Hand-over after the visit to a supplier of orthopaedic workshops.

They need a powered left hand prosthesis for adults who have lost a hand below the elbow: four fingers, a thumb, a wrist that is turned by hand, and its power supply on board. The workshops fit it to a socket which they laminate for each wearer, with two skin electrodes of their own. Expect 150 a year. It is a premium product: reliability comes before price.

Size and mass:
- wrist to middle fingertip at most 210 mm, palm at most 90 mm wide
- wrist at most 50 mm across, so that a cuff closes over it
- at most 115 mm from the wrist to where the stump's socket begins
- under 750 g with its supply

It should be white and smooth, with no wires in view.

What it must do:
- press with 4.4 N at a fingertip and 10.8 N at the thumb's tip
- carry a 50 N bag on one straight finger, close to the knuckle
- take a short 50 N push on one fingertip, as on a door
- close empty in 1.5 s
- change between fist, pinch and key grip without the other hand's help
- keep its grip when power is gone, and still let the wearer get free
- survive knocks on the backs of the fingers and on the thumb
- turn at the wrist by 150° each way, and stay there with 0.5 kg held 100 mm off the wrist's axis

The supply is 7.4 V and 45 W at most, and must last an 8-hour day. The wearers charge with 15 V medical adapters that have a 5.5 x 2.1 mm plug. The hand must not move while it charges.

It is worn at table and in the street, so expect crumbs and pocket grit, but it isn't held under a tap. A workshop must be able to change the thumb, which takes most of the knocks, without opening the palm.

The designer's answer:

**What the fingertip asks of the palm**

1. **One drive per finger, with the outer joints coupled.** Crossed links bend the middle joint about 1.23 times as fast as the base, and the end joint 1.16 times. A straight middle finger (36 + 32 + 26 mm) is therefore a lever of 94 + 1.23 x 58 + 1.16 x 26 = 195 mm at its tip, and 175 mm at the middle of its pad. The grip needs 4.4 N x 195 mm = 0.86 N m. The door push gives 50 N x 175 mm = 8.8 N m. The drive is sized for the first and its load path for the second.

2. **Motors in the palm.** Gearbox, can and encoder are 29 mm long, and the little finger has 25 mm between its first two pivots, so a motor in the finger loses. In the palm, four 12 mm motors lie side by side at the 16.6 mm finger pitch.

3. **A lead screw per finger, not a worm at the knuckle.** A wheel inside the 8.1 mm knuckle radius would get 8.8 N m / 8.1 mm = 1.1 kN on its teeth in a push. A 4 x 1 mm screw spreads the load over about 11 turns of a bronze nut, and locks itself.
   - Force: 67 mN m x 2π / 1 mm x 0.4 = 168 N. On the 5.9 mm crank arm at the open end this makes 0.99 N m, or 5.1 N at the tip.
   - With the finger a few degrees off its stop, a push puts 8.8 N m / 6.2 mm = 1.4 kN in the screw, but its thrust bearing is rated at 640 N. Two disc springs give 0.15 mm at 420 N. The screw's collar then lands on the frame, which takes the rest. A shim chosen for each screw sets that gap.

4. **Fingers that give.** A locked screw would make every knock on a finger's back a shock in the drive. The pull links are slotted at the nut, and a spring holds them at the slot's end with 18 N. The finger can fold by about 20° before the slot ends, at 30 N.

5. **Steel inside, nylon outside.** The push puts 50 N x (52 + 0.95 x 20) mm / 2.67 mm = 1.3 kN in the middle finger's base link. Its section is 2 mm², so it bears about 660 MPa. Between its eyes, spring-hard 301 stainless stands that, with a yield near 1100 MPa. The eye on the 3 mm boss has 2 mm² too, and its hole at least doubles the stress locally, so it must be widened or shown to last. Bones are 2 mm plates of the same steel. Base and middle joints have two 1 mm steel cheek plates, so that the grip doesn't pass through the nylon cores.

**A thumb that locks but yields**

6. **Two driven axes.** A thumb swung by the other hand would be simpler, but the brief rules it out. One motor swings the thumb by 65° about an axis along the hand, and another bends it.

7. **Worms with slip clutches.** Bending gives 119 mN m x 25 x 0.4 = 1.19 N m, which on a 103 mm lever is 11.5 N at the tip. With a rigid wheel, a 50 N blow there would put 50 x 103 / 8.78 = 590 N on the teeth. A tolerance ring between wheel and hardened sleeve slips at 2.5 N m, which is 285 N at the teeth and 24 N at the tip. That is above the drive's 1.84 N m peak. Each clutch is tried on the bench and must slip between 2.2 and 2.8 N m. Worm and sleeve are case-hardened, the wheels are phosphor bronze, and each worm runs in two angular contact bearings.

**Holding palm and wrist together**

8. **A truss, not load-bearing shells.** A 3 mm back plate and a 6 mm tie rod, 18.5 mm apart, join the palm frame to the wrist platform. A push gives 50 N x 180 mm / 18.5 mm = 490 N in the rod, or 23 MPa beside its threads. The shells carry none of this, only what a grip presses on the palm.

9. **A friction wrist.** A hollow spindle turns in two flanged acetal bushes. A wave spring presses their flanges with 300 N: 2 x 300 N x 0.2 x 12.75 mm = 1.5 N m. A bag or a push of 50 N on the index or little finger makes 1.2 N m, and a spring of 200 N would hold only 1.0. Two pins end the travel at 175° each way.

10. **A bayonet behind it.** If the fingers lock on a rail, the wearer must get away quickly. A screwed coupling takes several turns; this one takes 50°, once a sprung bolt is drawn back. Its three lugs are unevenly spaced, so the hand goes on one way only. A four-pole coaxial plug parts with it.

**Power and leads**

11. **The pack sits in the forearm stub,** since drives fill the palm. It has two cells, 7.4 V and 2 Ah. The supply board behind it carries the charger, and an interlock that cuts the drives while an adapter is in. The drivers limit each finger to 1.05 A and the thumb to 1 A. The swing rests in a grip, so the peak is 5.2 A.

12. **Leads stay inside.** They pass the wrist through the rotating plug. The thumb motor's leads cross to the palm near the swing axis.

**Making 150 a year**

- Shells, segments, stub and all cores but the thumb's base core: sintered PA12. This volume pays for no injection moulds, and the undercut sockets and wells need no cores. White pieces are painted; the cores' holes are reamed.
- Bones, links and cheek plates: laser-cut 301, with reamed holes.
- Palm frame, wrist platform, thumb base core, carrier and cradle: milled 7075. Both bearing seats of each worm are bored together.
- Pins, nuts, screws, worms and bushes: turned. The wheels are hobbed.
- Wrist band: moulded EPDM.
- Pads: laser-cut from 1 mm sheet of soft NBR, 40 Shore A, with their grooves engraved.
- Bought: gearmotors, bearings, disc and wave springs, tolerance rings, dowels, screws, pack, connectors, switch.
- Pieces that share a pair of dowels are reamed together and stay a set.

**Assembly and service**

1. Build each finger outward from its knuckle block, then hang nut and pull links on its crank.
2. Screw the fingers on the frame. Fit screws, shims and disc springs, then the motors on their plate.
3. Set the thumb's carrier, worm and motor in the frame. Slide the platform, with the swing drive and the tie rod, onto the carrier's hexagon.
4. Screw down back plate and tie rod, fit wrist and main board, plug in the leads, and close the shells.
5. Fit the thumb sideways through its window, last. It comes off the same way, with the palm closed.
6. Fill the stub. Plug up the supply board outside it on the leads' loops, then close the cap. Twist the hand in.

**Check against the brief**

- Size: met. Wrist to fingertip 187.5 of 210 mm, palm 79 of 90 mm, wrist 42 of 50 mm, or 44 mm over the lock bolt's tab.
- Length behind the wrist: met, 101 of 115 mm to the closed bulkhead. Longer stumps would need the coupling ring in the workshop's own socket, with the pack beside the stump; that isn't designed.
- Socket and electrodes: open. The hold of the laminated skirt in a push is to be tested, and the supply board still needs a socket for the electrodes' leads.
- Mass: to be weighed. The budget is 580 g, but the pieces add up to an estimated 660 g, still under 750 g.
- Fingertip: met by calculation, 5.1 N at the worst place, the straight middle finger's tip. Pivot friction, left out there, may use up that margin, but the drivers' 1.05 A limit gives 1.61 N m / 195 mm = 8.3 N.
- Thumb tip: to be tested. The calculated 11.5 N is only 6% over the target, and a little more friction in worm and pivots would use that up. The grip's 0.65 A would then have to rise; the 1 A limit gives 18 N.
- Bag: met by calculation on the ring and middle fingers, where it puts at most 50 x 36 / 5.9 = 305 N in the screw, whose bearing is rated at 640 N. To be tested on the index and little fingers: they lie 24.9 mm off the wrist's axis, and 50 N x 24.9 mm = 1.2 N m isn't far under the wrist's 1.5 N m of friction. With a coefficient below about 0.16, instead of the assumed 0.2, the wrist may turn, unless the load's own pressure on the bushes holds it. If it turns, it needs a stronger wave spring, for the coupling ring leaves no room for wider bush flanges. The strong spring also makes the wrist stiffer to turn by hand.
- Door push: to be tested, above all at the base link and the wrist bushes. On the index or little finger it may turn the wrist, as the bag may.
- Closing: to be tested. At 57°/s an empty finger should reach the palm, at about 66°, in 1.2 s. The thumb, at 44°/s, bends 66° in 1.5 s; its full 90° would take 2.0 s, a miss: for such a grip it must wait part-bent, or get a faster gearbox and more current to keep its force.
- Changing grips unaided: met in the drives, since both thumb axes are powered. The control software is still to be written and tried.
- Grip without power: to be tested. Screws and worms lock at the assumed friction of 0.12, but greased and shaken they have little in hand.
- Getting free: to be tested. The thumb can be pushed open on its clutch. The hand twists off at the wrist if the bayonet turns more easily than the friction wrist, at 1.5 N m; otherwise the wrist turns first, up to its pins. The fingers have no release of their own. No arm can follow the wrist from pin to pin, so the band on the wrist cup has 24 ribs, about 1 mm high, by which the other hand, its thumb drawing back the bolt, holds the cup while the arm twists out; this is to be tried with a pull on the arm.
- Knocks: to be tested.
- Wrist: 175° each way for the 150° asked, met. Holding needs 0.5 N m against an expected 1.5, to be tested.
- Power: met by calculation, on a fresh pack too: (4 x 1.05 + 1) A x 8.4 V = 44 W. With 1.25 A for each finger it would be 6 A x 8.4 V = 50 W; the lower limit costs about a sixth of the peak grip. The drivers' spread may use up that last watt, so the peak is to be measured on the first boards, and the limit lowered if it passes 45 W.
- Eight hours: to be tested. The electronics' 0.1 A at 3.3 V is about 0.05 A from the pack. Idling therefore takes 0.05 A x 8 h = 0.4 Ah, which leaves 1.6 Ah for gripping.
- Charging: met, with the right socket and the interlock.
- Look: met on shells and segments, which are painted white, and no lead shows. The slotted knuckles stay dark and the wrist band black; the band's ribs and the pads' grooves aren't smooth. The buyer has yet to be asked about both.
- Grit: to be tested. The thumb's well has gaps of about 0.25 mm, and the finger joints are open. Neither is watertight.
- Thumb change: met for access. The thumb's blade is reamed as a set with its carrier, so the workshop must move the old blade to the new thumb; that is to be tested.
- Price: not costed. Reliability, which comes first, isn't shown either: the drives need a life test.

One doubt lies outside these targets: a smooth, round object of about half a kilogram may slip from the pads. It could be a hot drink, so the pads are of soft rubber, 40 Shore A, with grooves 0.4 mm deep along the finger, where smooth, harder ones would let it slide more easily; they wear sooner. Grip tests must settle whether that is enough, or whether the rubber has to be softer still.

Those grip tests, the trials of the wrist and of getting free, the base link's eye and the missing socket for the electrodes hold up the release.

design.py (build123d, millimetres) builds the pieces and their assembly, and ends with product, the parts list, where each made piece names the folder of its shop programs. Its other words: bodies: what moves as one, the first standing still; joins: how the copies of a body hold; joints: a tree, each at 0 in the pose drawn; flexible: thin and springy; stops: copies that meet at the end of a range; loops: pins that close a linkage; couples: gears, screws, belts and cables; springs: their two ends; cables: drawn only; order: each copy with the way it comes from, and how far; show: about six seconds of the product at work; stands: false if it is held, hung or bolted down; mounted: what a wall, door or bench holds; part_of: the larger machine; carries: the load of its use; yearly: how many are made in a year; spec: the ratings, loads, sizes and flows of such a product; drives: what moves each axis; tools: tool points with their payload; tolerances: datums, sizes and fits that matter, by piece. Part 1 of 4:

FILE: design.py
"""Powered left hand prosthesis: four lead-screw fingers that give when knocked, a two-axis worm-driven thumb with slip clutches
and a friction wrist that twists off the battery stub, which stays on the wearer's socket.

Hand frame: the origin is the middle of the wrist face, y runs to the fingertips, x to the thumb, z out of the back.
Segment frame: the origin is the segment's own pivot, y runs along it, z is its back, and it bends about -x.
"""
import functools
import math
from collections import defaultdict, namedtuple

from build123d import *


WRIST_HEIGHT = 36

# ---- Body. Rows: y, half width, back, palm, widest level, keel x, fullness of back, little-finger side and thumb side
BODY_ROWS = [
    (0, 20.5, 20.5, -20.5, 0, 0, 2.0, 2.0, 2.0),
    (9, 26.0, 21.5, -22.3, 0.5, 4, 2.1, 2.0, 2.6),
    (18, 30.5, 22.0, -23.2, 1, 8, 2.2, 2.0, 2.9),
    (27, 34.0, 22.0, -23.0, 2, 9, 2.3, 2.0, 2.7),
    (36, 36.8, 22.0, -23.0, 2.5, 10, 2.4, 2.1, 2.6),
    (45, 38.6, 21.6, -22.8, 3, 10, 2.5, 2.1, 2.5),
    (54, 39.5, 21.2, -21.2, 3.5, 9, 2.6, 2.2, 2.5),
    (63, 39.5, 20.6, -18.0, 4, 6, 2.8, 2.4, 2.5),
    (72, 38.4, 19.8, -14.4, 4.5, 3, 3.1, 2.7, 2.7),
    (81, 36.8, 18.9, -10.8, 5, 1, 3.5, 3.1, 3.1),
    (91, 34.7, 17.8, -7.4, 5.5, 0, 3.9, 3.5, 3.5),
]
SHELL_WALL = 1.6
SHELL_SEAM = 1.5  # level of the seam between the two shells
SHELL_SCREWS = [(-34.3, 43), (34.3, 43)]  # shell to shell
PALM_SCREWS = [(-16.6, 76), (-2, 76)]  # palm shell to frame
THUMB_WINDOW = [(-7.2, 48.5), (45, 48.5), (45, 82.8), (1.4, 82.8), (1.4, 68), (-7.2, 62.6)]
WELL_WALL, WELL_LEDGE = 1, 28.6  # the walls that close that window up to the frame; x at which their ledge ends beside the thumb

# ---- Digits
PITCH = 16.6
KNUCKLE_Y, KNUCKLE_Z = 93.5, 8
LIFT = 5  # the base joints open this far past straight
SEAM = 3.5  # a segment ends this far short of the next pivot
SLOT = 3.5
GAP = 0.3  # round a ball in its socket
BONE_X, BONE_THICK = -1.55, 2
LINK_X, LINK_THICK, LINK_EYE, LINK_WAIST, LINK_BOW, LINK_KNEE = 0.55, 1, 1.9, 2.4, 1.1, 3.8
BASE_EYES, BASE_LINK_GAP, BASE_LINK_BLEND = (2.5, 2.2), 0.15, 2  # a base link: the radii of its eyes, its gap to the middle pivot, and its blends
ANCHOR_D, ANCHOR_PLAY, LANE_Y = 3, 0.05, 1.5  # the boss on a knuckle block from which that link hangs, and where the link's lane begins
CHEEK_X, CHEEK_THICK, CHEEK_EYE, GLUE_LINE = 1.65, 1, 3.1, 0.1  # the steel plates that line the joints' forks
END_PLATE_EYE, END_PLATE_KEEL, END_PLATE_INSET = 1.7, -3.4, 1.2  # an end joint's one plate: radius round the link's dowel, underside, and distance from the core's end
HUB, NECK, STOP = 2.5, 0.1, 5  # a blade's hub radius, its neck's underside, and the angle of its nose, which stops the joint
CORE_TOP, CHEEK, CHEEK_FRONT = 3.2, 3.3, 2.1  # flat back of a core; radius of the dark cheek round a pivot, and its front edge under it
PIVOT_D, PIVOT_PLAY, PIVOT_SEAT, PIVOT_HEAD_D, PIVOT_HEAD = 3, 0.03, 4.9, 4, 1.4
BARREL_THREAD, BARREL_KEY, BARREL_PILOT = 5.2, (1.5, 1.4), 1.8  # depth of the thread; hexagon socket in the head, across flats and deep; depth of its drill
PIN_SEAT, PIN_THREAD = 5.6, 3.6  # half the grip of a steel knuckle pin, and its short thread, which ends outside the fork
REAMED_SMALL, SINTERED_SMALL = 0.02, 0.7  # under its reamer: a core's hole as drawn, and as built, which leaves stock for the drill
PIN_PRESS, PIN_RUN, DOWEL_HOLE = 1.98, 2.03, 3.6
CRANK_EYE = 2.7  # of the crank under each base joint

# ball radius, tenon radius and length, depth of the fork, travel, end of its slot, height of the blade in it;
# radius and angle of the lever that bends it and of the anchor of the next joint's link, and the dowels through its bone
Joint = namedtuple("Joint", "ball tenon reach fork travel slot fin lever anchor pins")
BASE = Joint(8.1, 6.6, 15, 8.5, 90, 4.6, 7.3, (7, -67), (5.15, 30), ((4.6, -1.7), (12, -3)))
MIDDLE = Joint(7.4, 6.0, 13, 6.8, 105, 6.8, 6.5, (4.6, -45), (3.9, 32), ((8.5, -2.4),))
END = Joint(6.6, 5.3, 10, 6.6, 90, 6.4, 5.7, (4.4, -48), None, ())
THUMB_BASE = Joint(8.6, 6.9, 16, 9.5, 90, 5.0, 7.5, None, (4.55, 33), ((4.4, -2.4), (13, -2.2)))
THUMB_END = Joint(7.7, 6.2, 13, 7.7, 85, 8.5, 6.8, (4.8, -50), None, ())
LINED = (BASE, MIDDLE)  # the joints that have two cheek plates and a steel pin

Finger = namedtuple("Finger", "size x")
FINGERS = {"little": Finger("Short", -1.5 * PITCH), "ring": Finger("Medium", -0.5 * PITCH), "middle": Finger("Long", 0.5 * PITCH), "index": Finger("Medium", 1.5 * PITCH)}
FINGER_BEND = 7  # of each base joint, from its stop
LENGTHS = {"Short": (25, 25, 22), "Medium": (33, 29, 26), "Long": (36, 32, 26)}  # pivot to pivot, and to the tip
THUMB_LENGTHS = (38, 33)
THUMB_OUT, THUMB_BEND = 58, 6  # angle from the hand's axis at its stop; bend from there
TIP_ROWS = [(0, 1, 1, -1), (0.25, 0.99, 0.98, -0.98), (0.5, 0.96, 0.95, -0.93), (0.7, 0.9, 0.92, -0.78), (0.85, 0.78, 0.86, -0.48), (0.95, 0.56, 0.76, -0.1), (1, 0.22, 0.54, 0.26)]  # along, half width, back, underside
NAIL_WIDTH, NAIL_ROOT, NAIL_SEAM = 1.15, 0.56, (0.5, 0.4)  # in ball radii; its place along the tip; width and depth of the seam round it
PAD_THICK, PAD_SLOPE = 1, 28  # soft rubber sheet, 40 Shore A; the slant of the facet under each tip
PAD_GROOVE = (0.6, 0.4)  # width and depth of the grooves along each pad
# the middle of a tip's pad, behind the tip and under the axis; its length and width
TipPad = namedtuple("TipPad", "behind under length width")
FINGER_PAD, THUMB_PAD = TipPad(6, 3, 11, 7.2), TipPad(7, 3.5, 13, 8.2)
# a pad under a segment: the radius of its seat, how far it keeps from the pivots behind and in front, and the angle that it wraps
Pad = namedtuple("Pad", "radius behind before wrap")
MIDDLE_PAD, THUMB_SEGMENT_PAD = Pad(7, 10.2, 9, 90), Pad(8.1, 14, 10, 90)

# ---- Drives
MOTOR_W, MOTOR_H, GEARBOX, MOTOR_CAN, ENCODER = 12, 10, 9, 15, 5  # N20 gearmotor
MOTOR_HOLES, MOTOR_BOSS, SHAFT_D, SHAFT_LENGTH, SHAFT_FLAT = 9, 4, 3, 9, 1
MOTOR_PLATE, MOTOR_SINK, RING_RELIEF = 2, 0.2, 6.8  # thickness; screw heads lie this deep; countersink that frees the bearing's inner ring
BEARING_D, BEARING_W = 5, 3
# outside diameter; where the inner ring ends and the outer ring begins
Bearing = namedtuple("Bearing", "outside inner_ring outer_ring")
WORM_BEARING = Bearing(11, 6.5, 9.4)  # 718/5 AC, angular contact, set face to face
THRUST_D, THRUST_W, THRUST_WASHER = 9, 4, 1.2  # F4-9M ball thrust bearing, 4 x 9 x 4
K5, END_FLOAT = 0.005, 0.05  # a journal's oversize; the play of a pair of bearings between shoulder and motor plate
JOURNAL = BEARING_D + K5
SOCKET_DEPTH, SET_SCREW_AT = 7.5, 4.5  # from the motor end of a worm
FINGER_SHAFT, SCREW_SOCKET, SLIDING = 6, 4.2, 0.03  # a finger motor's shaft; the D socket by which the lead screw slides on it; the play of such a fit
SCREW_D, SCREW_PITCH, SCREW_LENGTH, SCREW_RELIEF = 4, 1, 29, (2.7, 1.5)  # a coarse 60 degree thread that still locks
SCREW_BUSH, SCREW_BUSH_PRESS = (10, 1.2), 0.03  # the bronze bush behind a screw's collar, which takes the thrust of opening
COLLAR_D, COLLAR = 9.9, 1.5
DISC_D, DISC_BORE, DISC_THICK, DISC_CONE, DISCS = 8, 4.2, 0.4, 0.2, 2  # disc springs DIN 2093 A 8, nested between collar and thrust bearing
OVERLOAD_GAP = 0.15  # they give this far at 420 N, and the collar then lands on the frame
SHIM = 0.15  # DIN 988 4 x 8, under the discs: 0.1 to 0.3, chosen for each screw to set that gap
COLLAR_AT = SCREW_BUSH[1] + END_FLOAT
SHIM_AT = COLLAR_AT + COLLAR
DISCS_AT = SHIM_AT + SHIM
THRUST_AT = DISCS_AT + DISCS * DISC_THICK + DISC_CONE
SCREW_SEAT = THRUST_AT + THRUST_W
THREAD_AT = SCREW_SEAT + SCREW_RELIEF[1]
NUT_D, NUT_WIDTH, NUT_HEIGHT, NUT_TUBE = 7.4, 5.8, 5, 5.5  # its flange, its head, and the tube behind them that carries the spring
NUT_NOSE, NUT_SHOULDER, NUT_BACK = 1.7, 1.5, 2.9  # from the trunnions: to the head's front, and back to both faces of the flange
PULL_LENGTH, PULL_EYE, PULL_WAIST, PULL_X = 12.5, 2.6, 3.2, 3
PULL_SLOT, PULL_RAIL, PULL_TAIL = (2.4, 3.2), 1, NUT_BACK + 0.1  # the slot that lets a finger give: travel and width; metal beside it; radius of the end behind it
SPRING_PLATE = (8.2, 7.2, 0.5)  # the washer between a finger's spring and its pull links: wide, high, thick
FINGER_SPRING_D, FINGER_SPRING_WIRE, FINGER_SPRING_COILS = 7.3, 0.8, 3
FINGER_SPRING_FREE, FINGER_SPRING_FITTED = 11, 7.4  # 18 N wherever the finger stands, 30 N at the slot's far end
CLIP_D, CLIP_GROOVE, CLIP_THICK, CLIP_LAND = 7, (4.9, 0.7), 0.6, 0.5  # crescent retaining ring for a 5.5 shaft; the tube behind its groove
CLIP_AT = PULL_TAIL + SPRING_PLATE[2] + FINGER_SPRING_FITTED + CLIP_THICK
NUT_TAIL = CLIP_AT + CLIP_LAND
LIP_W, LIP_H, OVERRUN = 5.2, 1.15, 0.2  # the lips under and over a nut that end its opening, this far after the finger has met its own stop
CRANK_SEAT = PULL_X + LINK_THICK + 0.1
SCREW_Z = KNUCKLE_Z - 5.3
CHANNEL_W, CHANNEL_H, CHANNEL_R, SCREW_BORE, LEAD_IN = 8.4, 7.6, 2.1, 7.55, 0.3
FRAME_FRONT, FRAME_STEP, FRAME_REAR = KNUCKLE_Y - 9.3, KNUCKLE_Y - 26.2, KNUCKLE_Y - 38.5
FRAME_TOP, FRAME_FLOOR = 8.5, -3.2
FRAME_HALF, FRAME_LEDGE = 30.8, 33
DECK = SCREW_Z + CHANNEL_H / 2  # the knuckle blocks stand on it
KNUCKLE_HALF, KNUCKLE_THICK, KNUCKLE_SCREWS = 8.1, 2.5, [(-6.2, -12.3), (6.2, -23)]
KNUCKLE_BLADE = LINK_X + LINK_THICK - BONE_X  # as thick as bone and link together, but for the link's lane
WALLS = (-PITCH, 0, PITCH)  # between the drives
PLATE_SCREWS, FRAME_EAR = (-2 * PITCH, *WALLS, 2 * PITCH), (2.2, 6)  # one on each side of each motor; the ears for the outer two, radius and length
FRAME_SCREW_Y = 64
BACK_PLATE, PLATFORM_SCREWS = 3, [(-11, 8.6), (11, 8.6)]
PLATFORM_DOWELS, FRAME_DOWELS = [(6, 10.3), (15.2, 10.3)], [(0, 58.3)]  # in the back plate
TIE_X, TIE_Z, TIE_D, TIE_THREAD, TIE_LUG = -12, -8.5, 6, 8, (3.5, 6)  # the tie rod, which makes a truss with the back plate; its lug on the frame, radius and length
GROMMET_D, GROMMETS = 6, [(-10.5, 26), (10.5, 26)]
MODULE, TEETH, WORM_D, WHEEL_W, BACKLASH = 0.7, 25, 8, 5, 0.04
TOOTH_GAIN = 0.3  # the bronze teeth are this much thicker than half the pitch, and the hardened worm's thread is as much thinner
WHEEL_R, THROAT = 9.6, 1.6  # outside radius of the wheel; its flanks wrap the worm this far on each side of the middle
LEAD_ANGLE = math.degrees(math.asin(MODULE / WORM_D))
WORM_LEAD = math.pi * MODULE / math.cos(math.radians(LEAD_ANGLE))
WHEEL_PITCH_R = TEETH * WORM_LEAD / (2 * math.pi)
WHEEL_LEAD = 2 * math.pi * WHEEL_PITCH_R / math.tan(math.radians(LEAD_ANGLE))
CENTRES = WORM_D / 2 + WHEEL_PITCH_R
WORM_HALF = 6.5  # half the worm's length between its bearings
WORM_END = WORM_HALF + BEARING_W
WORM_SEAT = 2 * WORM_END + END_FLOAT
WORM_WALL, WORM_RELIEF, WHEEL_ROOM = 6.4, 9.2, 9.75  # half the size of a worm's housing; the bore that frees the far inner ring; radius round a wheel
CLUTCH_D, CLUTCH_BORE = 10, 11.5  # sleeve and bore of a 10 x 5 tolerance ring, which sits in its wheel and slips on the hardened sleeve
CLUTCH_SLIP = 2.5  # N m, tried on each clutch at the bench: over the drives' peak, and under what the wheel's teeth and the worm's bearings bear
CLUTCH_HEX, CLUTCH_HEX_PLAY = 7, 0.04  # across the flats that drive the sleeve
SWING_X, SWING_Z, SWING_TRAVEL = 12, -11.5, 65
THUMB_Y, THUMB_DROP = 63, 16
CARRIER_NOSE, CARRIER_CHEEK, CARRIER_TOP = 13.5, WHEEL_W / 2 + 0.3, 8  # from the worm's middle; underside and top of the cheek over the wheel
CARRIER_STEP = 4.8  # the corner that swings up under the frame is cut back to this
SWING_STOP = SWING_TRAVEL + 3  # a thumb that is knocked on past its travel lands here, with a lug on its carrier flat on the frame
STOP_LUG_TOP, STOP_LUG_R = -3, 2.1  # that lug's upper face, under the way to the worm's set screw; the corner at its root
EAR = (MOTOR_BOSS / 2 + 0.05, 10.2)  # x from and to of the cradle's ear, which lies against the cheek
POST = (-WORM_WALL, 3, -1.2)  # x from, x to, front face
BLADE_SCREWS, BLADE_DOWELS, BLADE_DOWEL_HOLE, COVER_SCREW = [(-4.2, -7.3), (0.8, -3.4)], [(0.8, -7.3), (-4.2, -3.4)], 4.6, (11.7, -2)
CRADLE_SCREWS, CRADLE_DOWELS = [(-3.5, -7.6), (8.1, 6)], [(0.8, -7.6), (4.4, 6.2)]  # one of each in the tab and in the ear
CRADLE_HALF, CRADLE_Z, CRADLE_WALL, CRADLE_TAB = 7.7, (-4, 4), 2.5, -9.6
CRADLE_REAR = -WORM_END - MOTOR_PLATE - GEARBOX - MOTOR_CAN - ENCODER - 0.5 - CRADLE_WALL
DUST_R, DUST_GAP, SHIELD_THICK, SHIELD_BEND = 8.7, 0.25, 0.3, 0.5  # the round collar on the cradle; its gap in the well's rear wall; the shield over it, and its bends
WELL_REAR = THUMB_WINDOW[0][1] - WELL_WALL
SHIELD_X, SHIELD_Z = (THUMB_WINDOW[0][0] - 1.5, WELL_LEDGE + 2), SCREW_Z - MOTOR_H / 2 - 0.05 - SHIELD_THICK  # its edges, and its underside
SHIELD_SCREWS, SHIELD_TAB, SHIELD_APRON = WALLS[1:], 4.2, 10.5  # the motor plate's screws that hold it; width of their tabs; half the width of its apron
CRADLE_ROOM = 9  # radius of the notch in the fingers' motor plate, through which the cradle's corner swings
SWING_Y = THUMB_Y + CRADLE_REAR - WHEEL_W / 2  # the swing worm's axis
BUSH_OD, BUSH_LENGTH, BUSH_FLANGE, BUSH_SEAT = 5, 3.2, (7, 0.6), 3.9
LUG_Y, LUG_R = THUMB_Y + CARRIER_NOSE + 0.1 + BUSH_FLANGE[1], 4
THUMB_HUB, THUMB_SEAT, THUMB_KEEL = 6.2, 4.4, -5.4  # the thumb's base core: radius of its hub, half its width, its underside
AXLE_LENGTH, AXLE_HEAD, AXLE_THREAD, AXLE_FIT = 25, (5, 2), 3.5, 3.02  # shoulder screw 3 x 25; the hole that runs on it
AXLE_TOP = AXLE_LENGTH - THUMB_DROP - THUMB_SEAT - 0.1
WINDOW_TOP = SWING_Z + 4.4
PLATFORM_D, PLATFORM_DISC, PLATFORM_NECK, PLATFORM_BOSS, PLATFORM_FRONT = 37.4, 5, 9.6, 11.6, SWING_Y + WORM_WALL + 0.3
PLATFORM_BORE = PLATFORM_DISC + 0.3
PLATFORM_FACE = SWING_X - WORM_END  # the swing motor's plate lies on it
PLATFORM_RECESS = SWING_Y - WHEEL_W / 2 - 0.1 - BUSH_FLANGE[1]
PLATFORM_END, PLATFORM_STEP = SWING_X + WORM_END + 1.5, 1.5  # the housing's closed end; the step by which its corner clears the shell
SWING_PLATE_SCREWS, SWING_TIE_SCREW = [(9.5, 2.5), (11, -6.6)], (21.8, 6.6)  # two behind the worm; one before it, right through the housing into the plate
JOURNAL_OUT, MAGNET = 3.5, (2.5, 2)  # the carrier's rear journal stands this far out; the magnet on its end
SENSOR_D, SENSOR_LENGTH, SENSOR_HEAD = 3, 10.1, (4, 1)  # the swing's angle sensor, which looks at that magnet
SENSOR_Y = PLATFORM_DISC + SENSOR_HEAD[0] / 2 + 0.1

# ---- Wrist and stub
BAND_D, BAND_WIDTH, BAND_RIBS = 42, 9, 24  # by its ribs the other hand holds the wrist cup
SPINDLE_D, SPINDLE_BORE, SPINDLE_SPIGOT, SPINDLE_PCD, SPINDLE_FLANGE = 22, 11, (13, 2), 17.5, (29, 2.8)
WRIST_BUSH_OD, WRIST_BUSH_LENGTH, WRIST_BUSH_FLANGE, WRIST_BUSH_PRESS = 25, 6.5, (29, 1.2), 0.09
CUP_D, CUP_FACE, CUP_END = 37.6, 3.2, 19.5
RING_D, RING_BORE, RING_FLOOR, RING_END = 36, 29.6, 28.5, 30.5  # the coupling ring in the stub's nose, into which the hand's cup twists
RING_LIP, RING_GROOVE = (30.2, 2.5), (32.6, 3.15)  # bore and width of its lip, and of the groove for the cup's lugs
BAYONET_LUGS, BAYONET_ARC, BAYONET_TURN = (60, 180, 310), 40, 50  # uneven, so that the hand goes on one way only
BAYONET_PLAY, BAYONET_FLOAT, BAYONET_R = 0.08, 0.1, 1.3  # on the diameters and along the axis, of which hard anodising takes 0.05; the flutes' corners
LUG_AT, LUG_END, LUG_D = BAND_WIDTH + RING_LIP[1] + BAYONET_FLOAT, BAND_WIDTH + RING_LIP[1] + RING_GROOVE[1] - 0.35, RING_GROOVE[0] - 0.3
SEAL_D, SEAL_CORD, SEAL_AT, SEAL_GROOVE = 28, 1, 16.3, 1.5  # O-ring 28 x 1 on the cup's pilot
BOLT_THICK, BOLT_FLOOR, BOLT_CATCH, BOLT_TRAVEL = 3, 16.9, 2, 2.4  # the bolt that locks the bayonet: its floor in the ring, and its depth in the cup
BOLT_WAY, BOLT_NOTCH = BOLT_THICK + 0.12, BOLT_CATCH + 0.4  # width of its keyway and notch; depth of the notch
BOLT_TAB, BOLT_BOSS = (17, 20, 22.8), (8, 21.3)  # its tab: from, to and top; the pad round that: width and top
BOLT_SPRING_D, BOLT_SPRING_WIRE, BOLT_SPRING_COILS, BOLT_SPRING_FREE, BOLT_SPRING_FITTED = 2.8, 0.35, 7, 8.8, 7  # 2.3 N locked, 5.4 N drawn back
COAX_D, COAX_TAIL, COAX_PIN, COAX_FACE = 10, 35.2, (4.5, 11), 14  # the four-pole socket in the ring, and its end; the pin of the hand's plug, and its face, deep in the spindle
STUB_TURN = 45  # bolt, charging socket and switch lie this far round from the underside, toward the thumb
WASHER, SPRING_GAP, SPRING_STRIP, SPRING_WAVES = 1, 1, 0.6, 4
SPINDLE_LENGTH = CUP_END + WRIST_BUSH_FLANGE[1] + WASHER + SPRING_GAP + SPINDLE_FLANGE[1]
STOP_PIN_D, STOP_PIN_R, WRIST_RANGE = 1.5, 17.2, 175
STUB_ROWS = [(BAND_WIDTH + 0.3, 19), (35, 22), (66, 25.3), (99, 27.2)]  # distance behind the wrist face, radius
STUB_NOSE, STUB_END, STUB_WALL = STUB_ROWS[0][0], STUB_ROWS[-1][0], 1.8
PACK_W, PACK_H, PACK_LENGTH, PACK_FRONT, PACK_RIB = 37.2, 18.8, 53, 37, 1.4
PAD_Z, PANEL, SWITCH_Y, JACK_Y, JACK_Z = -27.5, 2, -67.5, -48, -24
GUARD, GUARD_WALL = (16.4, 22.4, 5.6), 1.8  # the well in which the main switch lies, and its rim
CAP_D, CAP_BORE, CAP_FRONT, CAP_BULKHEAD, CAP_GROMMET = 51, 45, 90, 2, 6
CAP_SKIRT, CAP_FLUTES = 12, 8  # the open skirt that is laminated in, and the flutes that key it
MOUTH_D, MOUTH_BORE, MOUTH_PLAY = 59, 53.6, 0.4  # the stub's thickened end, which takes the cap's spigot
CAP_SCREWS, CAP_SCREW_AT, CAP_SINK, CAP_INSERT = (45, 135, 225, 315), 94.5, 0.3, (4, 4)

# ---- Boards
BOARD_HALF, BOARD_Y, BOARD_THICK, SPACER = 20, (31, 79), 1, 1.5
BOARD_HOLES = [(-16.4, 57.6), (16.4, 57.6), (0, 42)]
BOARD_Z = FRAME_TOP + BACK_PLATE + SPACER
FOOT_D, FOOT_H = 10, 3  # the rubber foot by which the supply board holds the pack
SUPPLY_D, SUPPLY_THICK, SUPPLY_Y = 44, 1.6, PACK_FRONT + PACK_LENGTH + FOOT_H
SUPPLY_HOLES = [(x, y) for x in (-15.5, 15.5) for y in (-11.2, 11.2)]
# a socket's width, height and depth; how far its plug stands out
Connector = namedtuple("Connector", "width height depth out")
CONNECTORS = {"Motor": Connector(7.1, 1.75, 2.9, 1.6), "Wrist": Connector(12.8, 2, 6.2, 2.5), "Power": Connector(6, 3.6, 6.8, 6), "Pack": Connector(8.5, 3.6, 6.8, 6),
              "Arm": Connector(8.5, 6.1, 6.8, 6)}
EDGE_X, EDGE_Y = BOARD_HALF - 0.5, BOARD_Y[0] + 0.5
# kind, the middle of its mouth, and the way it faces
MAIN_SOCKETS = {"wrist": ("Wrist", 0, EDGE_Y, -90), "ring": ("Motor", -12.5, EDGE_Y, -90), "middle": ("Motor", 12.5, EDGE_Y, -90),
                "swing": ("Motor", -EDGE_X, 40, 180), "little": ("Motor", -EDGE_X, 49, 180), "thumb": ("Motor", EDGE_X, 40, 0), "index": ("Motor", EDGE_X, 49, 0)}
SUPPLY_SOCKETS = {"arm": ("Arm", 0, 15.5), "pack": ("Pack", 7.5, -15.5), "charger": ("Power", -2, -15.5), "switch": ("Power", -9, -15.5)}

MIN_Z = (Align.CENTER, Align.CENTER, Align.MIN)
MAX_Z = (Align.CENTER, Align.CENTER, Align.MAX)
ACROSS = Rot(0, 90, 0)  # z onto x
FORWARD = Rot(-90, 0, 0)  # z onto y
BACKWARD = Rot(90, 0, 0)  # z onto -y
DOWN = Rot(180, 0, 0)


def polar(radius, angle):
    return radius * math.cos(math.radians(angle)), radius * math.sin(math.radians(angle))


def at_y(y):
    """A sketch plane across the hand: its x and y are the hand's x and z, and it looks backward."""
    return Plane.XZ.offset(-y)


def turned(profile):
    """A solid about z from its half section, [(radius, z), ...]."""
    with BuildPart() as part:
        with BuildSketch(Plane.XZ):
            Polygon(*profile, align=None)
        revolve(axis=Axis.Z)
    return part.part


def outline(*corners):
    """A polygon that faces up, whichever way round its corners run."""
    area = sum(a[0] * b[1] - a[1] * b[0] for a, b in zip(corners, corners[1:] + corners[:1]))
    with BuildSketch() as sketch:
        Polygon(*(corners if area > 0 else corners[::-1]), align=None)
    return sketch.sketch


def bore(at, along, d, depth, tapped=False):
    """A drilled or tapped hole; a tapped one is drawn at its major diameter."""
    return Solid.make_cylinder(d / 2, depth, Plane(at, z_dir=along))


def seat(at, along, d, depth):
    """A bore with a lead-in at its mouth."""
    return Plane(at, z_dir=along) * turned([(0, 0), (d / 2 + LEAD_IN, 0), (d / 2, LEAD_IN), (d / 2, depth), (0, depth)])


def sector(radii, heights, angles):
    """Part of a ring about z; each argument is (from, to)."""
    (r0, r1), (z0, z1), (a0, a1) = radii, heights, angles
    with BuildPart() as part:
        with BuildSketch(Plane.XZ.rotated((0, 0, a0))):
            add(outline((r0, z0), (r1, z0), (r1, z1), (r0, z1)))
        revolve(axis=Axis.Z, revolution_arc=a1 - a0)
    return part.part


def round_corner(sketch, near, radius):
    fillet(sketch.vertices().sort_by_distance((*near, 0))[0], radius)


# ================================================================ Linkage


def lever(joint, bend=0):
    """The pin that bends a joint, seen from the segment before it."""
    radius, angle = joint.lever
    return polar(radius, angle - bend)


def anchor(joint, bend=0):
    """The pin on a joint's blade from which a crossed link bends the following joint, at a nearly even ratio."""
    radius, angle = joint.anchor
    return polar(radius, angle + bend)


def link_span(joint, following, length, bend=0, next_bend=0):
    (ay, az), (by, bz) = anchor(joint, bend), lever(following, next_bend)
    return Vector(length + by - ay, bz - az)


def coupled_bend(joint, following, length, bend):
    """How far the following joint bends when this one does."""
    low, high = 0, following.travel + 5
    for _ in range(40):
        middle = (low + high) / 2
        too_long = link_span(joint, following, length, bend, middle).length > link_span(joint, following, length).length
        low, high = (middle, high) if too_long else (low, middle)
    return low


def nut_y(bend):
    """Where a finger's nut stands, from its knuckle."""
    y, z = lever(BASE, bend - LIFT)
    return y - math.sqrt(PULL_LENGTH**2 - (KNUCKLE_Z + z - SCREW_Z) ** 2)


def lip_y():
    """Where the nut's flange is stopped, from its knuckle."""
    return round(nut_y(0) - NUT_SHOULDER + OVERRUN, 1)


def dowels(joint):
    """Every dowel that passes through a joint's core."""
    return joint.pins if joint in (BASE, THUMB_BASE) else (lever(joint), *joint.pins)


# ================================================================ Digits


def blade(joint, lift=0):
    """The dark blade that stands in a joint's slot, about the pivot."""
    with BuildSketch() as sketch:
        Circle(joint.ball - GAP)
        add(outline((0, 0), polar(20, STOP + lift), (20, joint.fin), (-20, joint.fin), (-20, -NECK), (0, -NECK)), mode=Mode.INTERSECT)
        Circle(HUB)
    return sketch.sketch


def arm(joint, keel):
    """What reaches back under the blade before it: its upper edge is the joint's stop."""
    y, z = lever(joint) if joint.lever else joint.pins[0]
    eye = CRANK_EYE if joint is BASE else 2
    reach = joint.ball + 0.1
    with BuildSketch() as sketch:
        add(outline(polar(4, STOP - 0.5), polar(HUB + 0.3, -25), (y - 0.7, z), (y + 0.6 * eye, z - 0.7 * eye), (reach, keel), (reach, reach * math.tan(math.radians(STOP - 0.5)))))
        with Locations((y, z)):
            Circle(eye)
        Circle(HUB + 0.2, mode=Mode.SUBTRACT)
    return sketch.sketch


def keel(joint):
    """The underside of a bone or cheek plate."""
    return joint.pins[-1][1] - 1.85 if joint.pins else END_PLATE_KEEL


def bone_outline(joint, following, length):
    low, root = keel(joint), joint.ball
    with BuildSketch() as sketch:
        add(outline((root, low), (length - 10.5, low), (length - 5.5, -NECK), (length - 1, -NECK), (length - 1, following.fin), (root, following.fin)))
        add(arm(joint, low))
        with Locations((length, 0)):
            add(blade(following))
    return sketch.sketch


def bone_holes(joint, following, length):
    """[(y, z, reamed diameter)]: dowels, crank, the next pivot, and the anchor for the joint after it."""
    holes = [(y, z, PIN_PRESS) for y, z in dowels(joint)] + [(length, 0, PIVOT_D)]
    if joint is BASE:
        holes.append((*lever(BASE), PIVOT_D))
    if following.anchor:
        y, z = anchor(following)
        holes.append((length + y, z, PIN_PRESS))
    return holes


def plate(shape, holes, plane, thickness):
    with BuildPart() as part:
        with BuildSketch(plane):
            add(shape)
            for u, v, d in holes:
                with Locations((u, v)):
                    Circle(d / 2, mode=Mode.SUBTRACT)
        extrude(amount=thickness)
    return part.part


def bone(joint, following, length):
    return plate(bone_outline(joint, following, length), bone_holes(joint, following, length), Plane.YZ.offset(BONE_X), BONE_THICK)


def link_outline(span):
    """A shallow S that passes over one pivot and under the next."""
    half, knee, bow = LINK_WAIST / 2, LINK_KNEE, LINK_BOW
    upper = [(0, LINK_EYE - 0.05), (knee, bow + half + 0.2), (span - knee, half - bow), (span - 1.2, half - 0.2)]
    with BuildSketch() as sketch:
        add(outline(*upper, *[(span - u, -v) for u, v in upper]))
        with Locations((0, 0), (span, 0)):
            Circle(LINK_EYE)
    return sketch.sketch


def link(joint, following, length):
    span = link_span(joint, following, length).length
    return plate(link_outline(span), [(0, 0, PIN_RUN), (span, 0, PIN_RUN)], Plane.YZ.offset(LINK_X), LINK_THICK)


def base_link_outline(length):
    """Straight, so that it is only pulled and not bent, and as wide as the middle pivot lets it be."""
    span, (y, z) = link_span(BASE, MIDDLE, length), lever(MIDDLE)
    waist = round(2 * abs(span.Y * y - span.X * z) / span.length - PIVOT_D - 2 * BASE_LINK_GAP, 1)
    with BuildSketch() as sketch:
        Rectangle(span.length, waist, align=(Align.MIN, Align.CENTER))
        for at, radius in zip((0, span.length), BASE_EYES):
            with Locations((at, 0)):
                Circle(radius)
        fillet(sketch.vertices().filter_by(lambda corner: abs(corner.Y) > waist / 4), BASE_LINK_BLEND)
    return sketch.sketch


def base_link_holes(length):
    return [(0, 0, ANCHOR_D), (link_span(BASE, MIDDLE, length).length, 0, PIN_RUN)]


def cheek_plate_end(joint):
    return joint.pins[-1][0] + 2 if joint.pins else joint.reach - END_PLATE_INSET


def cheek_plate_outline(joint):
    """It ties the pivot to the lever and the bone's dowels, so that the grip doesn't pass through the plastic core."""
    (y, z), low, end = lever(joint), keel(joint), cheek_plate_end(joint)
    eye = CRANK_EYE if joint is BASE else 1.9 if joint is MIDDLE else END_PLATE_EYE
    with BuildSketch() as sketch:
        Circle(CHEEK_EYE)
        with Locations((y, z)):
            Circle(eye)
        rear = joint.lever[1] - 90
        rim = [(y + u, z + v) for u, v in (polar(eye, rear), polar(eye, -30 if joint is BASE else -70))]
        add(outline(polar(CHEEK_EYE, 80), polar(CHEEK_EYE, rear), *rim, (6.5, low), (end - 1, low), (end, low + 1), (end, 1)))
    return sketch.sketch


def cheek_plate_holes(joint):
    pivots = [(0, 0), lever(BASE)] if joint is BASE else [(0, 0)]
    return [(y, z, PIVOT_D) for y, z in pivots] + [(y, z, PIN_PRESS) for y, z in dowels(joint)]


def make_cheek_plate(joint):
    return plate(cheek_plate_outline(joint), cheek_plate_holes(joint), Plane.YZ, CHEEK_THICK)


def end_plate_pocket(joint):
    """The plate drops in from the core's back, and a grip presses its tongue on the floor."""
    rear, end, width = -CHEEK_EYE - GLUE_LINE, cheek_plate_end(joint) + GLUE_LINE, CHEEK_THICK + 2 * GLUE_LINE
    with BuildPart() as part:
        with BuildSketch(Plane.YZ.offset(CHEEK_X - GLUE_LINE)):
            offset(cheek_plate_outline(joint), GLUE_LINE, kind=Kind.INTERSECTION)
            add(outline((rear, 0), (CHEEK_FRONT, 0), (CHEEK_FRONT, -12), (joint.fork, -12), (joint.fork, 0), (end, 0), (end, CORE_TOP), (rear, CORE_TOP)))
        extrude(amount=width)
        with BuildSketch(Plane.XY.offset(CORE_TOP)):
            with Locations((CHEEK_X + CHEEK_THICK / 2, (rear + end) / 2)):
                Rectangle(width + 2 * LEAD_IN, end - rear + 2 * LEAD_IN)
        extrude(amount=-LEAD_IN, taper=45)
    return part.part


def cheek(joint, play=0):
    """Seen from the side, the part of a joint that its white segment leaves bare."""
    back, top = -joint.ball - 1, CORE_TOP + play
    with BuildSketch() as sketch:
        add(outline((back, top), (back, back - 2), (CHEEK_FRONT + play, back - 2), (CHEEK_FRONT + play, 0), (0, top)))
        Circle(CHEEK + play)
        add(outline((back, top), (20, top), (20, 20), (back, 20)), mode=Mode.SUBTRACT)
        if joint is BASE:
            add(outline((0, -2.8 + play), (0, back - 2), (6.6 + play, back - 2), (6.6 + play, -4.6), (4.8 + play, -2.8 + play)))
    return sketch.sketch


def tenon(joint, play=0):
    with BuildSketch() as sketch:
        if joint is THUMB_BASE:
            with Locations((0, THUMB_KEEL - play)):
                Rectangle(2 * (THUMB_SEAT + play), 10, align=(Align.CENTER, Align.MIN))
        else:
            Circle(joint.tenon + play)
        with Locations((0, CORE_TOP + play)):
            Rectangle(20, 10, align=(Align.CENTER, Align.MIN), mode=Mode.SUBTRACT)
    return sketch.sketch


def core_holes(joint):
    """[(y, z, reamed diameter, depth from x = ball)]: snug on the pivot, tight on the dowels."""
    return [(0, 0, PIVOT_D if joint in LINED else PIVOT_D - PIVOT_PLAY, 2 * joint.ball)] + [(y, z, PIN_PRESS, joint.ball + joint.tenon) for y, z in dowels(joint)]


def pivot_seat(joint):
    return PIN_SEAT if joint in LINED else PIVOT_SEAT


def core(joint, small=REAMED_SMALL):
    """The dark knuckle: a fork for the blade before it, with a tenon that carries the bone and the white segment."""
    with BuildPart() as part:
        Sphere(joint.ball - 0.05, rotation=(0, 90, 0))
        extrude(Plane.YZ * cheek(joint), amount=10, both=True, mode=Mode.INTERSECT)
        extrude(at_y(joint.reach) * tenon(joint), amount=joint.reach - 0.5)
        if joint is BASE:  # room for the crank and the pull links
            extrude(Plane.YZ * outline((6.7, -13), (6.7, -3.3), (0.5, -3.3), (-10, -0.8), (-10, -13)), amount=10, both=True, mode=Mode.SUBTRACT)
        floor = keel(joint) - 0.1 if joint.pins else 10
        with BuildSketch(Plane.YZ.offset(-SLOT / 2)):
            add(outline((-12, -12), (joint.fork, -12), (joint.fork, floor), (20, floor), (20, 12), (-12, 12)))
        extrude(amount=SLOT, mode=Mode.SUBTRACT)
        if joint in LINED:  # pockets for the cheek plates
            end = cheek_plate_end(joint) + GLUE_LINE
            with BuildSketch(Plane.YZ):
                add(outline((-12, -12), (joint.fork, -12), (joint.fork, floor), (end - 1, floor), (end, floor + 1), (end, 12), (-12, 12)))
            extrude(amount=CHEEK_X + CHEEK_THICK + GLUE_LINE, both=True, mode=Mode.SUBTRACT)
        if not joint.pins:  # a fingertip has no bone: the stop is part of its core, and a cheek plate holds the dowel on the link's other side
            with BuildPart(mode=Mode.PRIVATE) as stop:
                extrude(Plane.YZ.offset(-SLOT / 2) * arm(joint, -4.4), amount=SLOT / 2 + BONE_X + BONE_THICK - 0.1)
                extrude(at_y(joint.reach) * tenon(joint), amount=joint.reach, mode=Mode.INTERSECT)
            add(stop.part)
            add(end_plate_pocket(joint), mode=Mode.SUBTRACT)
        if joint is END:  # beyond that plate the dowel's hole is open below
            y, z = lever(joint)
            with Locations((CHEEK_X, y, z)):
                Box(joint.tenon, 2 * (y - CHEEK_FRONT), joint.tenon, align=(Align.MIN, Align.CENTER, Align.MAX), mode=Mode.SUBTRACT)
        for y, z, d, depth in core_holes(joint):
            add(bore((joint.ball, y, z), (-1, 0, 0), d - small, depth), mode=Mode.SUBTRACT)
        for side in (-1, 1):
            with Locations(Pos(side * pivot_seat(joint), 0, 0) * Rot(0, side * 90, 0)):
                Cylinder(PIVOT_HEAD_D / 2 + 0.15, 5, align=MIN_Z, mode=Mode.SUBTRACT)
    return part.part


def hollowed(solid, joint, depth, groove):
    """A segment's root: the bore for its core, the bare cheeks and the slot."""
    with BuildPart() as part:
        add(solid)
        with BuildSketch(at_y(depth)):
            add(tenon(joint, 0.1))
            if groove:
                Rectangle(SLOT, groove, align=(Align.CENTER, Align.MIN))
            if joint is THUMB_BASE:
                Rectangle(SLOT, joint.tenon, align=(Align.CENTER, Align.MAX))
        extrude(amount=depth + 12, mode=Mode.SUBTRACT)
        extrude(Plane.YZ * cheek(joint, 0.1), amount=12, both=True, mode=Mode.SUBTRACT)
        inner = max(joint.ball + 0.05, joint.slot)
        with BuildSketch(Plane.YZ):
            add(outline((-12, -12), (inner - 0.8, -12), (inner - 0.8, -4), (inner, -3), (inner, 3.8), (joint.slot - 0.01, joint.fin - 0.7), (joint.slot, 12), (-12, 12)))
        extrude(amount=SLOT / 2 + 0.02, both=True, mode=Mode.SUBTRACT)
        if joint is END:  # room for the cheek plate's eye
            y, z = lever(joint)
            with BuildSketch(Plane.YZ):
                with Locations((0, z)):
                    SlotCenterToCenter(2 * y, 2 * (END_PLATE_EYE + GLUE_LINE))
            extrude(amount=CHEEK_X + CHEEK_THICK + GLUE_LINE, mode=Mode.SUBTRACT)
        if joint is THUMB_BASE:
            with BuildSketch(Plane.YZ.offset(-12)):
                with Locations((-5, 0)):
                    SlotCenterToCenter(10, 2 * THUMB_HUB + 0.3)
            extrude(amount=12.1 - THUMB_SEAT, mode=Mode.SUBTRACT)
            with BuildSketch(at_y(depth)):  # beyond its square tenon, the bore is round like the others
                Circle(joint.tenon + 0.1)
                with Locations((0, CORE_TOP + 0.1)):
                    Rectangle(20, 10, align=(Align.CENTER, Align.MIN), mode=Mode.SUBTRACT)
            extrude(amount=depth - joint.reach - 0.3, mode=Mode.SUBTRACT)
    return part.part


def pad_seat(pad, length, thickness, spare=0):
    """What a pad fills under a segment of that length."""
    return FORWARD * sector((pad.radius, pad.radius + thickness), (pad.behind - spare, length - pad.before + spare), (90 - pad.wrap / 2 - 8 * spare, 90 + pad.wrap / 2 + 8 * spare))


def segment(joint, following, length, pad=None):
    """A white tapered tube: a ball at its root, a socket at its end, and a mitre under that for the next segment to fold into."""
    end, rim = length - SEAM, following.ball + 0.35
    slope = math.tan(math.radians(following.travel / 2))
    with BuildPart() as part:
        with BuildSketch():
            with BuildLine():
                CenterArc((0, 0), joint.ball, -90, 90)
                Polyline((joint.ball, 0), (rim, end - 0.3), (rim - 0.3, end), (0, end), (0, -joint.ball))
            make_face()
        revolve(axis=Axis.Y)
        with Locations(Pos(0, length, 0) * ACROSS):
            Sphere(following.ball + GAP, mode=Mode.SUBTRACT)
        extrude(Plane.YZ * outline((length - 1.2, 0), (length - 1.2 - 10 * slope, -10), (length, -10)), amount=12, both=True, mode=Mode.SUBTRACT)
        with Locations(Pos(0, length, 0) * Rot(-90 - following.travel, 0, 0)):
            Cylinder(following.ball + GAP - 0.05, 15, align=MIN_Z, mode=Mode.SUBTRACT)
        if pad:
            add(pad_seat(pad, length, PAD_THICK, 0.2), mode=Mode.SUBTRACT)
    return hollowed(part.part, joint, length, following.fin + 0.2)


def facet(pad, length):
    """The frame of a tip's pad: its z looks out of the facet."""
    return Pos(0, length - pad.behind, -pad.under) * Rot(180 + PAD_SLOPE, 0, 0)


def nail_seam(joint, length):
    """Seen from the back: round the nail's root, and along both its sides to the tip."""
    width = round(NAIL_WIDTH * joint.ball, 1)
    with BuildSketch() as sketch:
        for inset, mode in ((0, Mode.ADD), (NAIL_SEAM[0], Mode.SUBTRACT)):
            with Locations((0, NAIL_ROOT * length + inset)):
                RectangleRounded(width - 2 * inset, length, 0.4 * width - inset, align=(Align.CENTER, Align.MIN), mode=mode)
    return sketch.sketch


def fingertip(joint, length, pad):
    """Straight along the nail, with a slanted facet under it for the pad."""
    r = joint.ball
    with BuildPart() as part:
        for along, half, back, under in TIP_ROWS:
            with BuildSketch(at_y(along * length)):
                with Locations((0, r * (back + under) / 2)):
                    Ellipse(r * half + 0.001, r * (back - under) / 2)
        skin = loft()
        with BuildPart(mode=Mode.SUBTRACT):
            extrude(nail_seam(joint, length), amount=r + 1)
            add(Pos(0, 0, -NAIL_SEAM[1]) * skin, mode=Mode.SUBTRACT)
        with BuildSketch():
            Circle(r - 0.04)
            add(outline((0, 0), (0, -10), (10, -10), (10, 0)), mode=Mode.INTERSECT)
        revolve(axis=Axis.Y)
        with Locations(facet(pad, length)):
            Box(20, 24, 5, align=MIN_Z, mode=Mode.SUBTRACT)
    return hollowed(part.part, joint, joint.reach + 0.3, 0)


def tip_pad_outline(pad):
    with BuildSketch() as sketch:
        with BuildLine():
            for side in (-1, 1):  # an oval of four arcs
                end, flank = polar(0.38 * pad.width, 25), pad.length / 2 - 0.38 * pad.width
                ThreePointArc((-end[0], side * (flank + end[1])), (0, side * pad.length / 2), (end[0], side * (flank + end[1])))
                ThreePointArc((side * end[0], -flank - end[1]), (side * pad.width / 2, 0), (side * end[0], flank + end[1]))
        make_face()
    return sketch.sketch


def make_tip_pad(pad):
    """Grooved along the finger, for a cup slides across it."""
    width, depth = PAD_GROOVE
    with BuildPart() as part:
        add(plate(tip_pad_outline(pad), [], Plane.XY, PAD_THICK))
        with Locations(*[(x, 0, PAD_THICK - depth) for x in (-1.8, 0, 1.8)]):
            Box(width, 2 * pad.length, PAD_THICK, align=MIN_Z, mode=Mode.SUBTRACT)
    return part.part


def make_segment_pad(pad, length):
    with BuildPart() as part:
        add(pad_seat(pad, length, PAD_THICK))
        with Locations(*[Rot(0, angle, 0) * Pos(0, 0, PAD_GROOVE[1] - PAD_THICK - pad.radius) for angle in (-30, -15, 0, 15, 30)]):
            Box(PAD_GROOVE[0], 2 * length, PAD_THICK, align=MAX_Z, mode=Mode.SUBTRACT)
    return part.part


def make_base_core():
    return core(BASE)


def make_middle_core():
    return core(MIDDLE)


def make_end_core():
    return core(END)


def thumb_fork():
    """Seen from the thumb's back: where the slot goes right through its base core."""
    with BuildSketch() as sketch:
        with Locations((0, THUMB_BASE.fork - 10)):
            SlotOverall(20, SLOT, rotation=90)
    return sketch.sketch

def make_thumb_base_core():
    """Metal, for it carries the thumb's torque: a fork with a square tenon, a hub up to the worm wheel, and the hexagon of its clutch.."""
    joint, shoulder = THUMB_BASE, WHEEL_W / 2 - THUMB_DROP
    with BuildPart() as part:
        with BuildSketch(Plane.YZ.offset(-THUMB_SEAT)):
            Circle(-THUMB_KEEL)
            Rectangle(joint.reach, -2 * THUMB_KEEL, align=(Align.MIN, Align.CENTER))
            with Locations((0, CORE_TOP)):
                Rectangle(40, 10, align=(Align.CENTER, Align.MIN), mode=Mode.SUBTRACT)
        extrude(amount=2 * THUMB_SEAT)
        with BuildSketch(Plane.YZ.offset(shoulder)):
            Circle(THUMB_HUB)
        extrude(amount=-THUMB_SEAT - shoulder)
        with BuildSketch(Plane.YZ.offset(shoulder)):
            RegularPolygon((CLUTCH_HEX - CLUTCH_HEX_PLAY) / 2, 6, major_radius=False)
        extrude(amount=-WHEEL_W)
        extrude(thumb_fork(), amount=10, both=True, mode=Mode.SUBTRACT)
        with Locations((0, 0, keel(joint) - 0.1)):
            Box(SLOT, 40, 10, align=MIN_Z, mode=Mode.SUBTRACT)
        add(bore((THUMB_SEAT, 0, 0), (-1, 0, 0), AXLE_FIT, AXLE_LENGTH), mode=Mode.SUBTRACT)
        for y, z in joint.pins:
            add(bore((THUMB_SEAT, y, z), (-1, 0, 0), PIN_PRESS, 2 * THUMB_SEAT + 1), mode=Mode.SUBTRACT)
    return part.part


def make_thumb_end_core():
    return core(THUMB_END)


def make_base_segment(size):
    return segment(BASE, MIDDLE, LENGTHS[size][0])


def make_middle_segment(size):
    return segment(MIDDLE, END, LENGTHS[size][1], MIDDLE_PAD)


def make_fingertip(size):
    return fingertip(END, LENGTHS[size][2], FINGER_PAD)


def make_thumb_segment():
    return segment(THUMB_BASE, THUMB_END, THUMB_LENGTHS[0], THUMB_SEGMENT_PAD)


def make_thumb_tip():
    return fingertip(THUMB_END, THUMB_LENGTHS[1], THUMB_PAD)


def make_base_bone(size):
    return bone(BASE, MIDDLE, LENGTHS[size][0])


def make_middle_bone(size):
    return bone(MIDDLE, END, LENGTHS[size][1])


def make_thumb_bone():
    return bone(THUMB_BASE, THUMB_END, THUMB_LENGTHS[0])


def make_base_link(size):
    return plate(base_link_outline(LENGTHS[size][0]), base_link_holes(LENGTHS[size][0]), Plane.YZ.offset(LINK_X), LINK_THICK)


def make_middle_link(size):
    return link(MIDDLE, END, LENGTHS[size][1])


def make_thumb_link():
    return link(THUMB_BASE, THUMB_END, THUMB_LENGTHS[0])


def barrel_profile(grip, stock=0):
    """A pivot, its head under z = 0. stock: what is left on its shank for grinding."""
    r, head = (PIVOT_D - PIVOT_PLAY) / 2 + stock, PIVOT_HEAD_D / 2
    return [(0, -PIVOT_HEAD), (head - 0.3, -PIVOT_HEAD), (head, 0.3 - PIVOT_HEAD), (head, 0), (r, 0), (r, grip - 0.2 - stock), (r - 0.2 - stock, grip), (0, grip)]


def barrel(grip, thread_depth):
    with BuildPart() as part:
        add(turned(barrel_profile(grip)))
        add(bore((0, 0, grip), (0, 0, -1), 2, thread_depth, tapped=True), mode=Mode.SUBTRACT)
        with BuildSketch(Plane.XY.offset(-PIVOT_HEAD)):  # a key holds the barrel while its screw is turned
            RegularPolygon(BARREL_KEY[0] / 2, 6, major_radius=False)
        extrude(amount=BARREL_KEY[1], mode=Mode.SUBTRACT)
        add(bore((0, 0, BARREL_KEY[1] - PIVOT_HEAD), (0, 0, 1), BARREL_KEY[0] - 0.01, BARREL_PILOT - BARREL_KEY[1]), mode=Mode.SUBTRACT)
    return part.part


def make_pivot_barrel():
    return barrel(2 * PIVOT_SEAT, BARREL_THREAD)


def make_knuckle_pin():
    return barrel(2 * PIN_SEAT, PIN_THREAD)


def make_crank_barrel():
    return barrel(2 * CRANK_SEAT, PIN_THREAD)


# ================================================================ Finger drives


def make_knuckle_block():
    """The finger's blade, with the base link's boss on its side and the nut's upper stop under it."""
    front, rear, deck = FRAME_FRONT - KNUCKLE_Y, FRAME_STEP - KNUCKLE_Y, DECK - KNUCKLE_Z
    with BuildPart() as part:
        with BuildSketch(Plane.YZ.offset(BONE_X)):
            add(blade(BASE, LIFT))
            add(outline((-1, -NECK), (-7.5, -NECK), (front, deck - LIP_H), (lip_y(), deck - LIP_H), (lip_y(), deck), (rear, deck), (rear, deck + KNUCKLE_THICK), (-11, 5.6), (-1, BASE.fin)))
            Circle(PIVOT_D / 2, mode=Mode.SUBTRACT)
        extrude(amount=KNUCKLE_BLADE)
        with BuildSketch(Plane.YZ.offset(BONE_X + BONE_THICK)):  # the link's lane
            add(outline((LANE_Y, 0), (LANE_Y, 10), (10, 10), (10, 0)))
            Circle(HUB, mode=Mode.SUBTRACT)
            with Locations(anchor(BASE, LIFT)):
                Circle((ANCHOR_D - ANCHOR_PLAY) / 2, mode=Mode.SUBTRACT)
        extrude(amount=KNUCKLE_BLADE, mode=Mode.SUBTRACT)
        with Locations((0, (front + rear) / 2, deck)):
            Box(2 * KNUCKLE_HALF, front - rear, KNUCKLE_THICK, align=MIN_Z)
        with Locations(*KNUCKLE_SCREWS):
            Cylinder(1.1, 10, mode=Mode.SUBTRACT)
    return part.part


def pull_link_outline():
    """The nut pulls at the slot's rear end, and pushes through its spring, or at the front end if the finger is held; a knock on the finger's back slides the link along the slot."""
    travel, width = PULL_SLOT
    half, first = width / 2 + PULL_RAIL, (width - PIVOT_D) / 2
    with BuildSketch() as sketch:
        Circle(PULL_TAIL)
        Rectangle(2 * PULL_TAIL, 2 * half, mode=Mode.INTERSECT)
        add(outline((0, -half), (travel + 0.6, -half), (travel + 2.8, -PULL_WAIST / 2), (PULL_LENGTH, -PULL_WAIST / 2), (PULL_LENGTH, PULL_WAIST / 2), (travel + 2.8, PULL_WAIST / 2), (travel + 0.6, half), (0, half)))
        with Locations((PULL_LENGTH, 0)):
            Circle(PULL_EYE)
        with Locations(((first + travel) / 2, 0)):
            SlotCenterToCenter(travel - first, width, mode=Mode.SUBTRACT)
    return sketch.sketch


def make_pull_link():
    return plate(pull_link_outline(), [(PULL_LENGTH, 0, PIVOT_D)], Plane.YZ, LINK_THICK)


def spring_plate_outline():
    with BuildSketch() as sketch:
        Circle(SPRING_PLATE[0] / 2)
        Rectangle(2 * SPRING_PLATE[0], SPRING_PLATE[1], mode=Mode.INTERSECT)
        Circle(NUT_TUBE / 2 + 0.1, mode=Mode.SUBTRACT)
    return sketch.sketch


def make_spring_plate():
    return plate(spring_plate_outline(), [], Plane.XY, SPRING_PLATE[2])


def coil(d, wire, length):
    """A spring, drawn as a tube of its fitted length"""
    return turned([(d / 2 - wire, 0), (d / 2, 0), (d / 2, length), (d / 2 - wire, length)])


def make_finger_spring():
    return coil(FINGER_SPRING_D, FINGER_SPRING_WIRE, FINGER_SPRING_FITTED)


def nut_profile():
    """Tube, groove and flange, behind the trunnions on z = 0."""
    tube, flange, groove, (_, width) = NUT_TUBE / 2, NUT_D / 2, CLIP_GROOVE[0] / 2, CLIP_GROOVE
    return [(0, -NUT_TAIL), (tube, -NUT_TAIL), (tube, -CLIP_AT), (groove, -CLIP_AT), (groove, width - CLIP_AT), (tube, width - CLIP_AT),
            (tube, -NUT_BACK), (flange, -NUT_BACK), (flange, -NUT_SHOULDER), (0, -NUT_SHOULDER)]


def make_trunnion_nut():
    with BuildPart() as part:
        add(turned(nut_profile()))
        Box(NUT_WIDTH, 2 * NUT_D, 3 * NUT_TAIL, mode=Mode.INTERSECT)
        with BuildSketch(Plane.XY.offset(-NUT_SHOULDER)):
            Rectangle(NUT_WIDTH, NUT_HEIGHT)
        extrude(amount=NUT_SHOULDER + NUT_NOSE)
        Cylinder((PIVOT_D - PIVOT_PLAY) / 2, 2 * CRANK_SEAT, rotation=(0, 90, 0))
        Cylinder(SCREW_D / 2, 3 * NUT_TAIL, mode=Mode.SUBTRACT)
    return part.part


def socketed(shaft):
    """The bore for a gearmotor's shaft, and the M2 set screw that bears on its flat."""
    with BuildPart() as part:
        add(shaft)
        add(seat((0, 0, 0), (0, 0, 1), SHAFT_D, SOCKET_DEPTH), mode=Mode.SUBTRACT)
        with Locations(Pos(0, 0, SET_SCREW_AT) * FORWARD):
            Cylinder(1, 5, align=MIN_Z, mode=Mode.SUBTRACT)
    return part.part


def lead_screw_profile():
    """The bush's journal, a collar, the seat of shim, disc springs and thrust bearing, a relief and the thread."""
    j, c, s, t, relief = (BEARING_D - SLIDING) / 2, COLLAR_D / 2, (SCREW_D - SLIDING) / 2, SCREW_D / 2, SCREW_RELIEF[0] / 2
    return [(0, 0), (j - 0.2, 0), (j, 0.2), (j, COLLAR_AT), (c, COLLAR_AT), (c, SHIM_AT), (s, SHIM_AT), (s, SCREW_SEAT),
            (relief, SCREW_SEAT), (relief, THREAD_AT), (t, THREAD_AT), (t, SCREW_LENGTH - 0.5), (t - 0.5, SCREW_LENGTH), (0, SCREW_LENGTH)]


def d_socket():
    with BuildSketch() as sketch:
        Circle((SHAFT_D + SLIDING) / 2)
        with Locations((0, SHAFT_FLAT + SLIDING)):
            Rectangle(SHAFT_D, SHAFT_D, align=(Align.CENTER, Align.MIN), mode=Mode.SUBTRACT)
    return sketch.sketch


SCREW_PILOT = ((0, (SHAFT_FLAT - SHAFT_D / 2) / 2, 0), (0, 0, 1), SHAFT_D / 2 + SHAFT_FLAT, SCREW_SOCKET + 0.4)  # the largest round hole in that socket


def make_lead_screw():
    with BuildPart() as part:
        add(turned(lead_screw_profile()))
        extrude(d_socket(), amount=SCREW_SOCKET, mode=Mode.SUBTRACT)
        add(bore(*SCREW_PILOT), mode=Mode.SUBTRACT)
    return part.part


def screw_bush_profile():
    b, o, length = BEARING_D / 2, (SCREW_BUSH[0] + SCREW_BUSH_PRESS) / 2, SCREW_BUSH[1]
    return [(b, 0), (o, 0), (o, length - 0.2), (o - 0.2, length), (b + 0.2, length), (b, length - 0.2)]


def make_screw_bush():
    return turned(screw_bush_profile())


def frame_channels():
    with BuildSketch() as sketch:
        with Locations(*[(f.x, FRAME_STEP) for f in FINGERS.values()]):
            RectangleRounded(CHANNEL_W, FRAME_FRONT - FRAME_STEP + 2 * CHANNEL_R, CHANNEL_R, align=(Align.CENTER, Align.MIN))
    return sketch.sketch


def frame_lips(beyond=0):
    with BuildSketch() as sketch:
        with Locations(*[(f.x, KNUCKLE_Y + lip_y()) for f in FINGERS.values()]):
            Rectangle(LIP_W, FRAME_FRONT - KNUCKLE_Y - lip_y() + beyond, align=(Align.CENTER, Align.MIN))
    return sketch.sketch


FRAME_HALF_SECTION = [(FRAME_HALF - 2.5, FRAME_FLOOR), (FRAME_LEDGE, FRAME_FLOOR + 5), (FRAME_LEDGE, DECK), (FRAME_HALF, FRAME_TOP)]


def frame_section(x=None, z=None, radius=None):
    """Plain, or with a lug under it."""
    half = FRAME_HALF_SECTION
    with BuildSketch() as sketch:
        add(outline(*half, *[(-u, v) for u, v in half[::-1]]))
        if radius:
            with Locations((x, (z + FRAME_FLOOR + 2) / 2)):
                SlotCenterToCenter(FRAME_FLOOR + 2 - z, 2 * radius, rotation=90)
            for side in (-1, 1):
                round_corner(sketch, (x + side * radius, FRAME_FLOOR), 5.2)
    return sketch.sketch
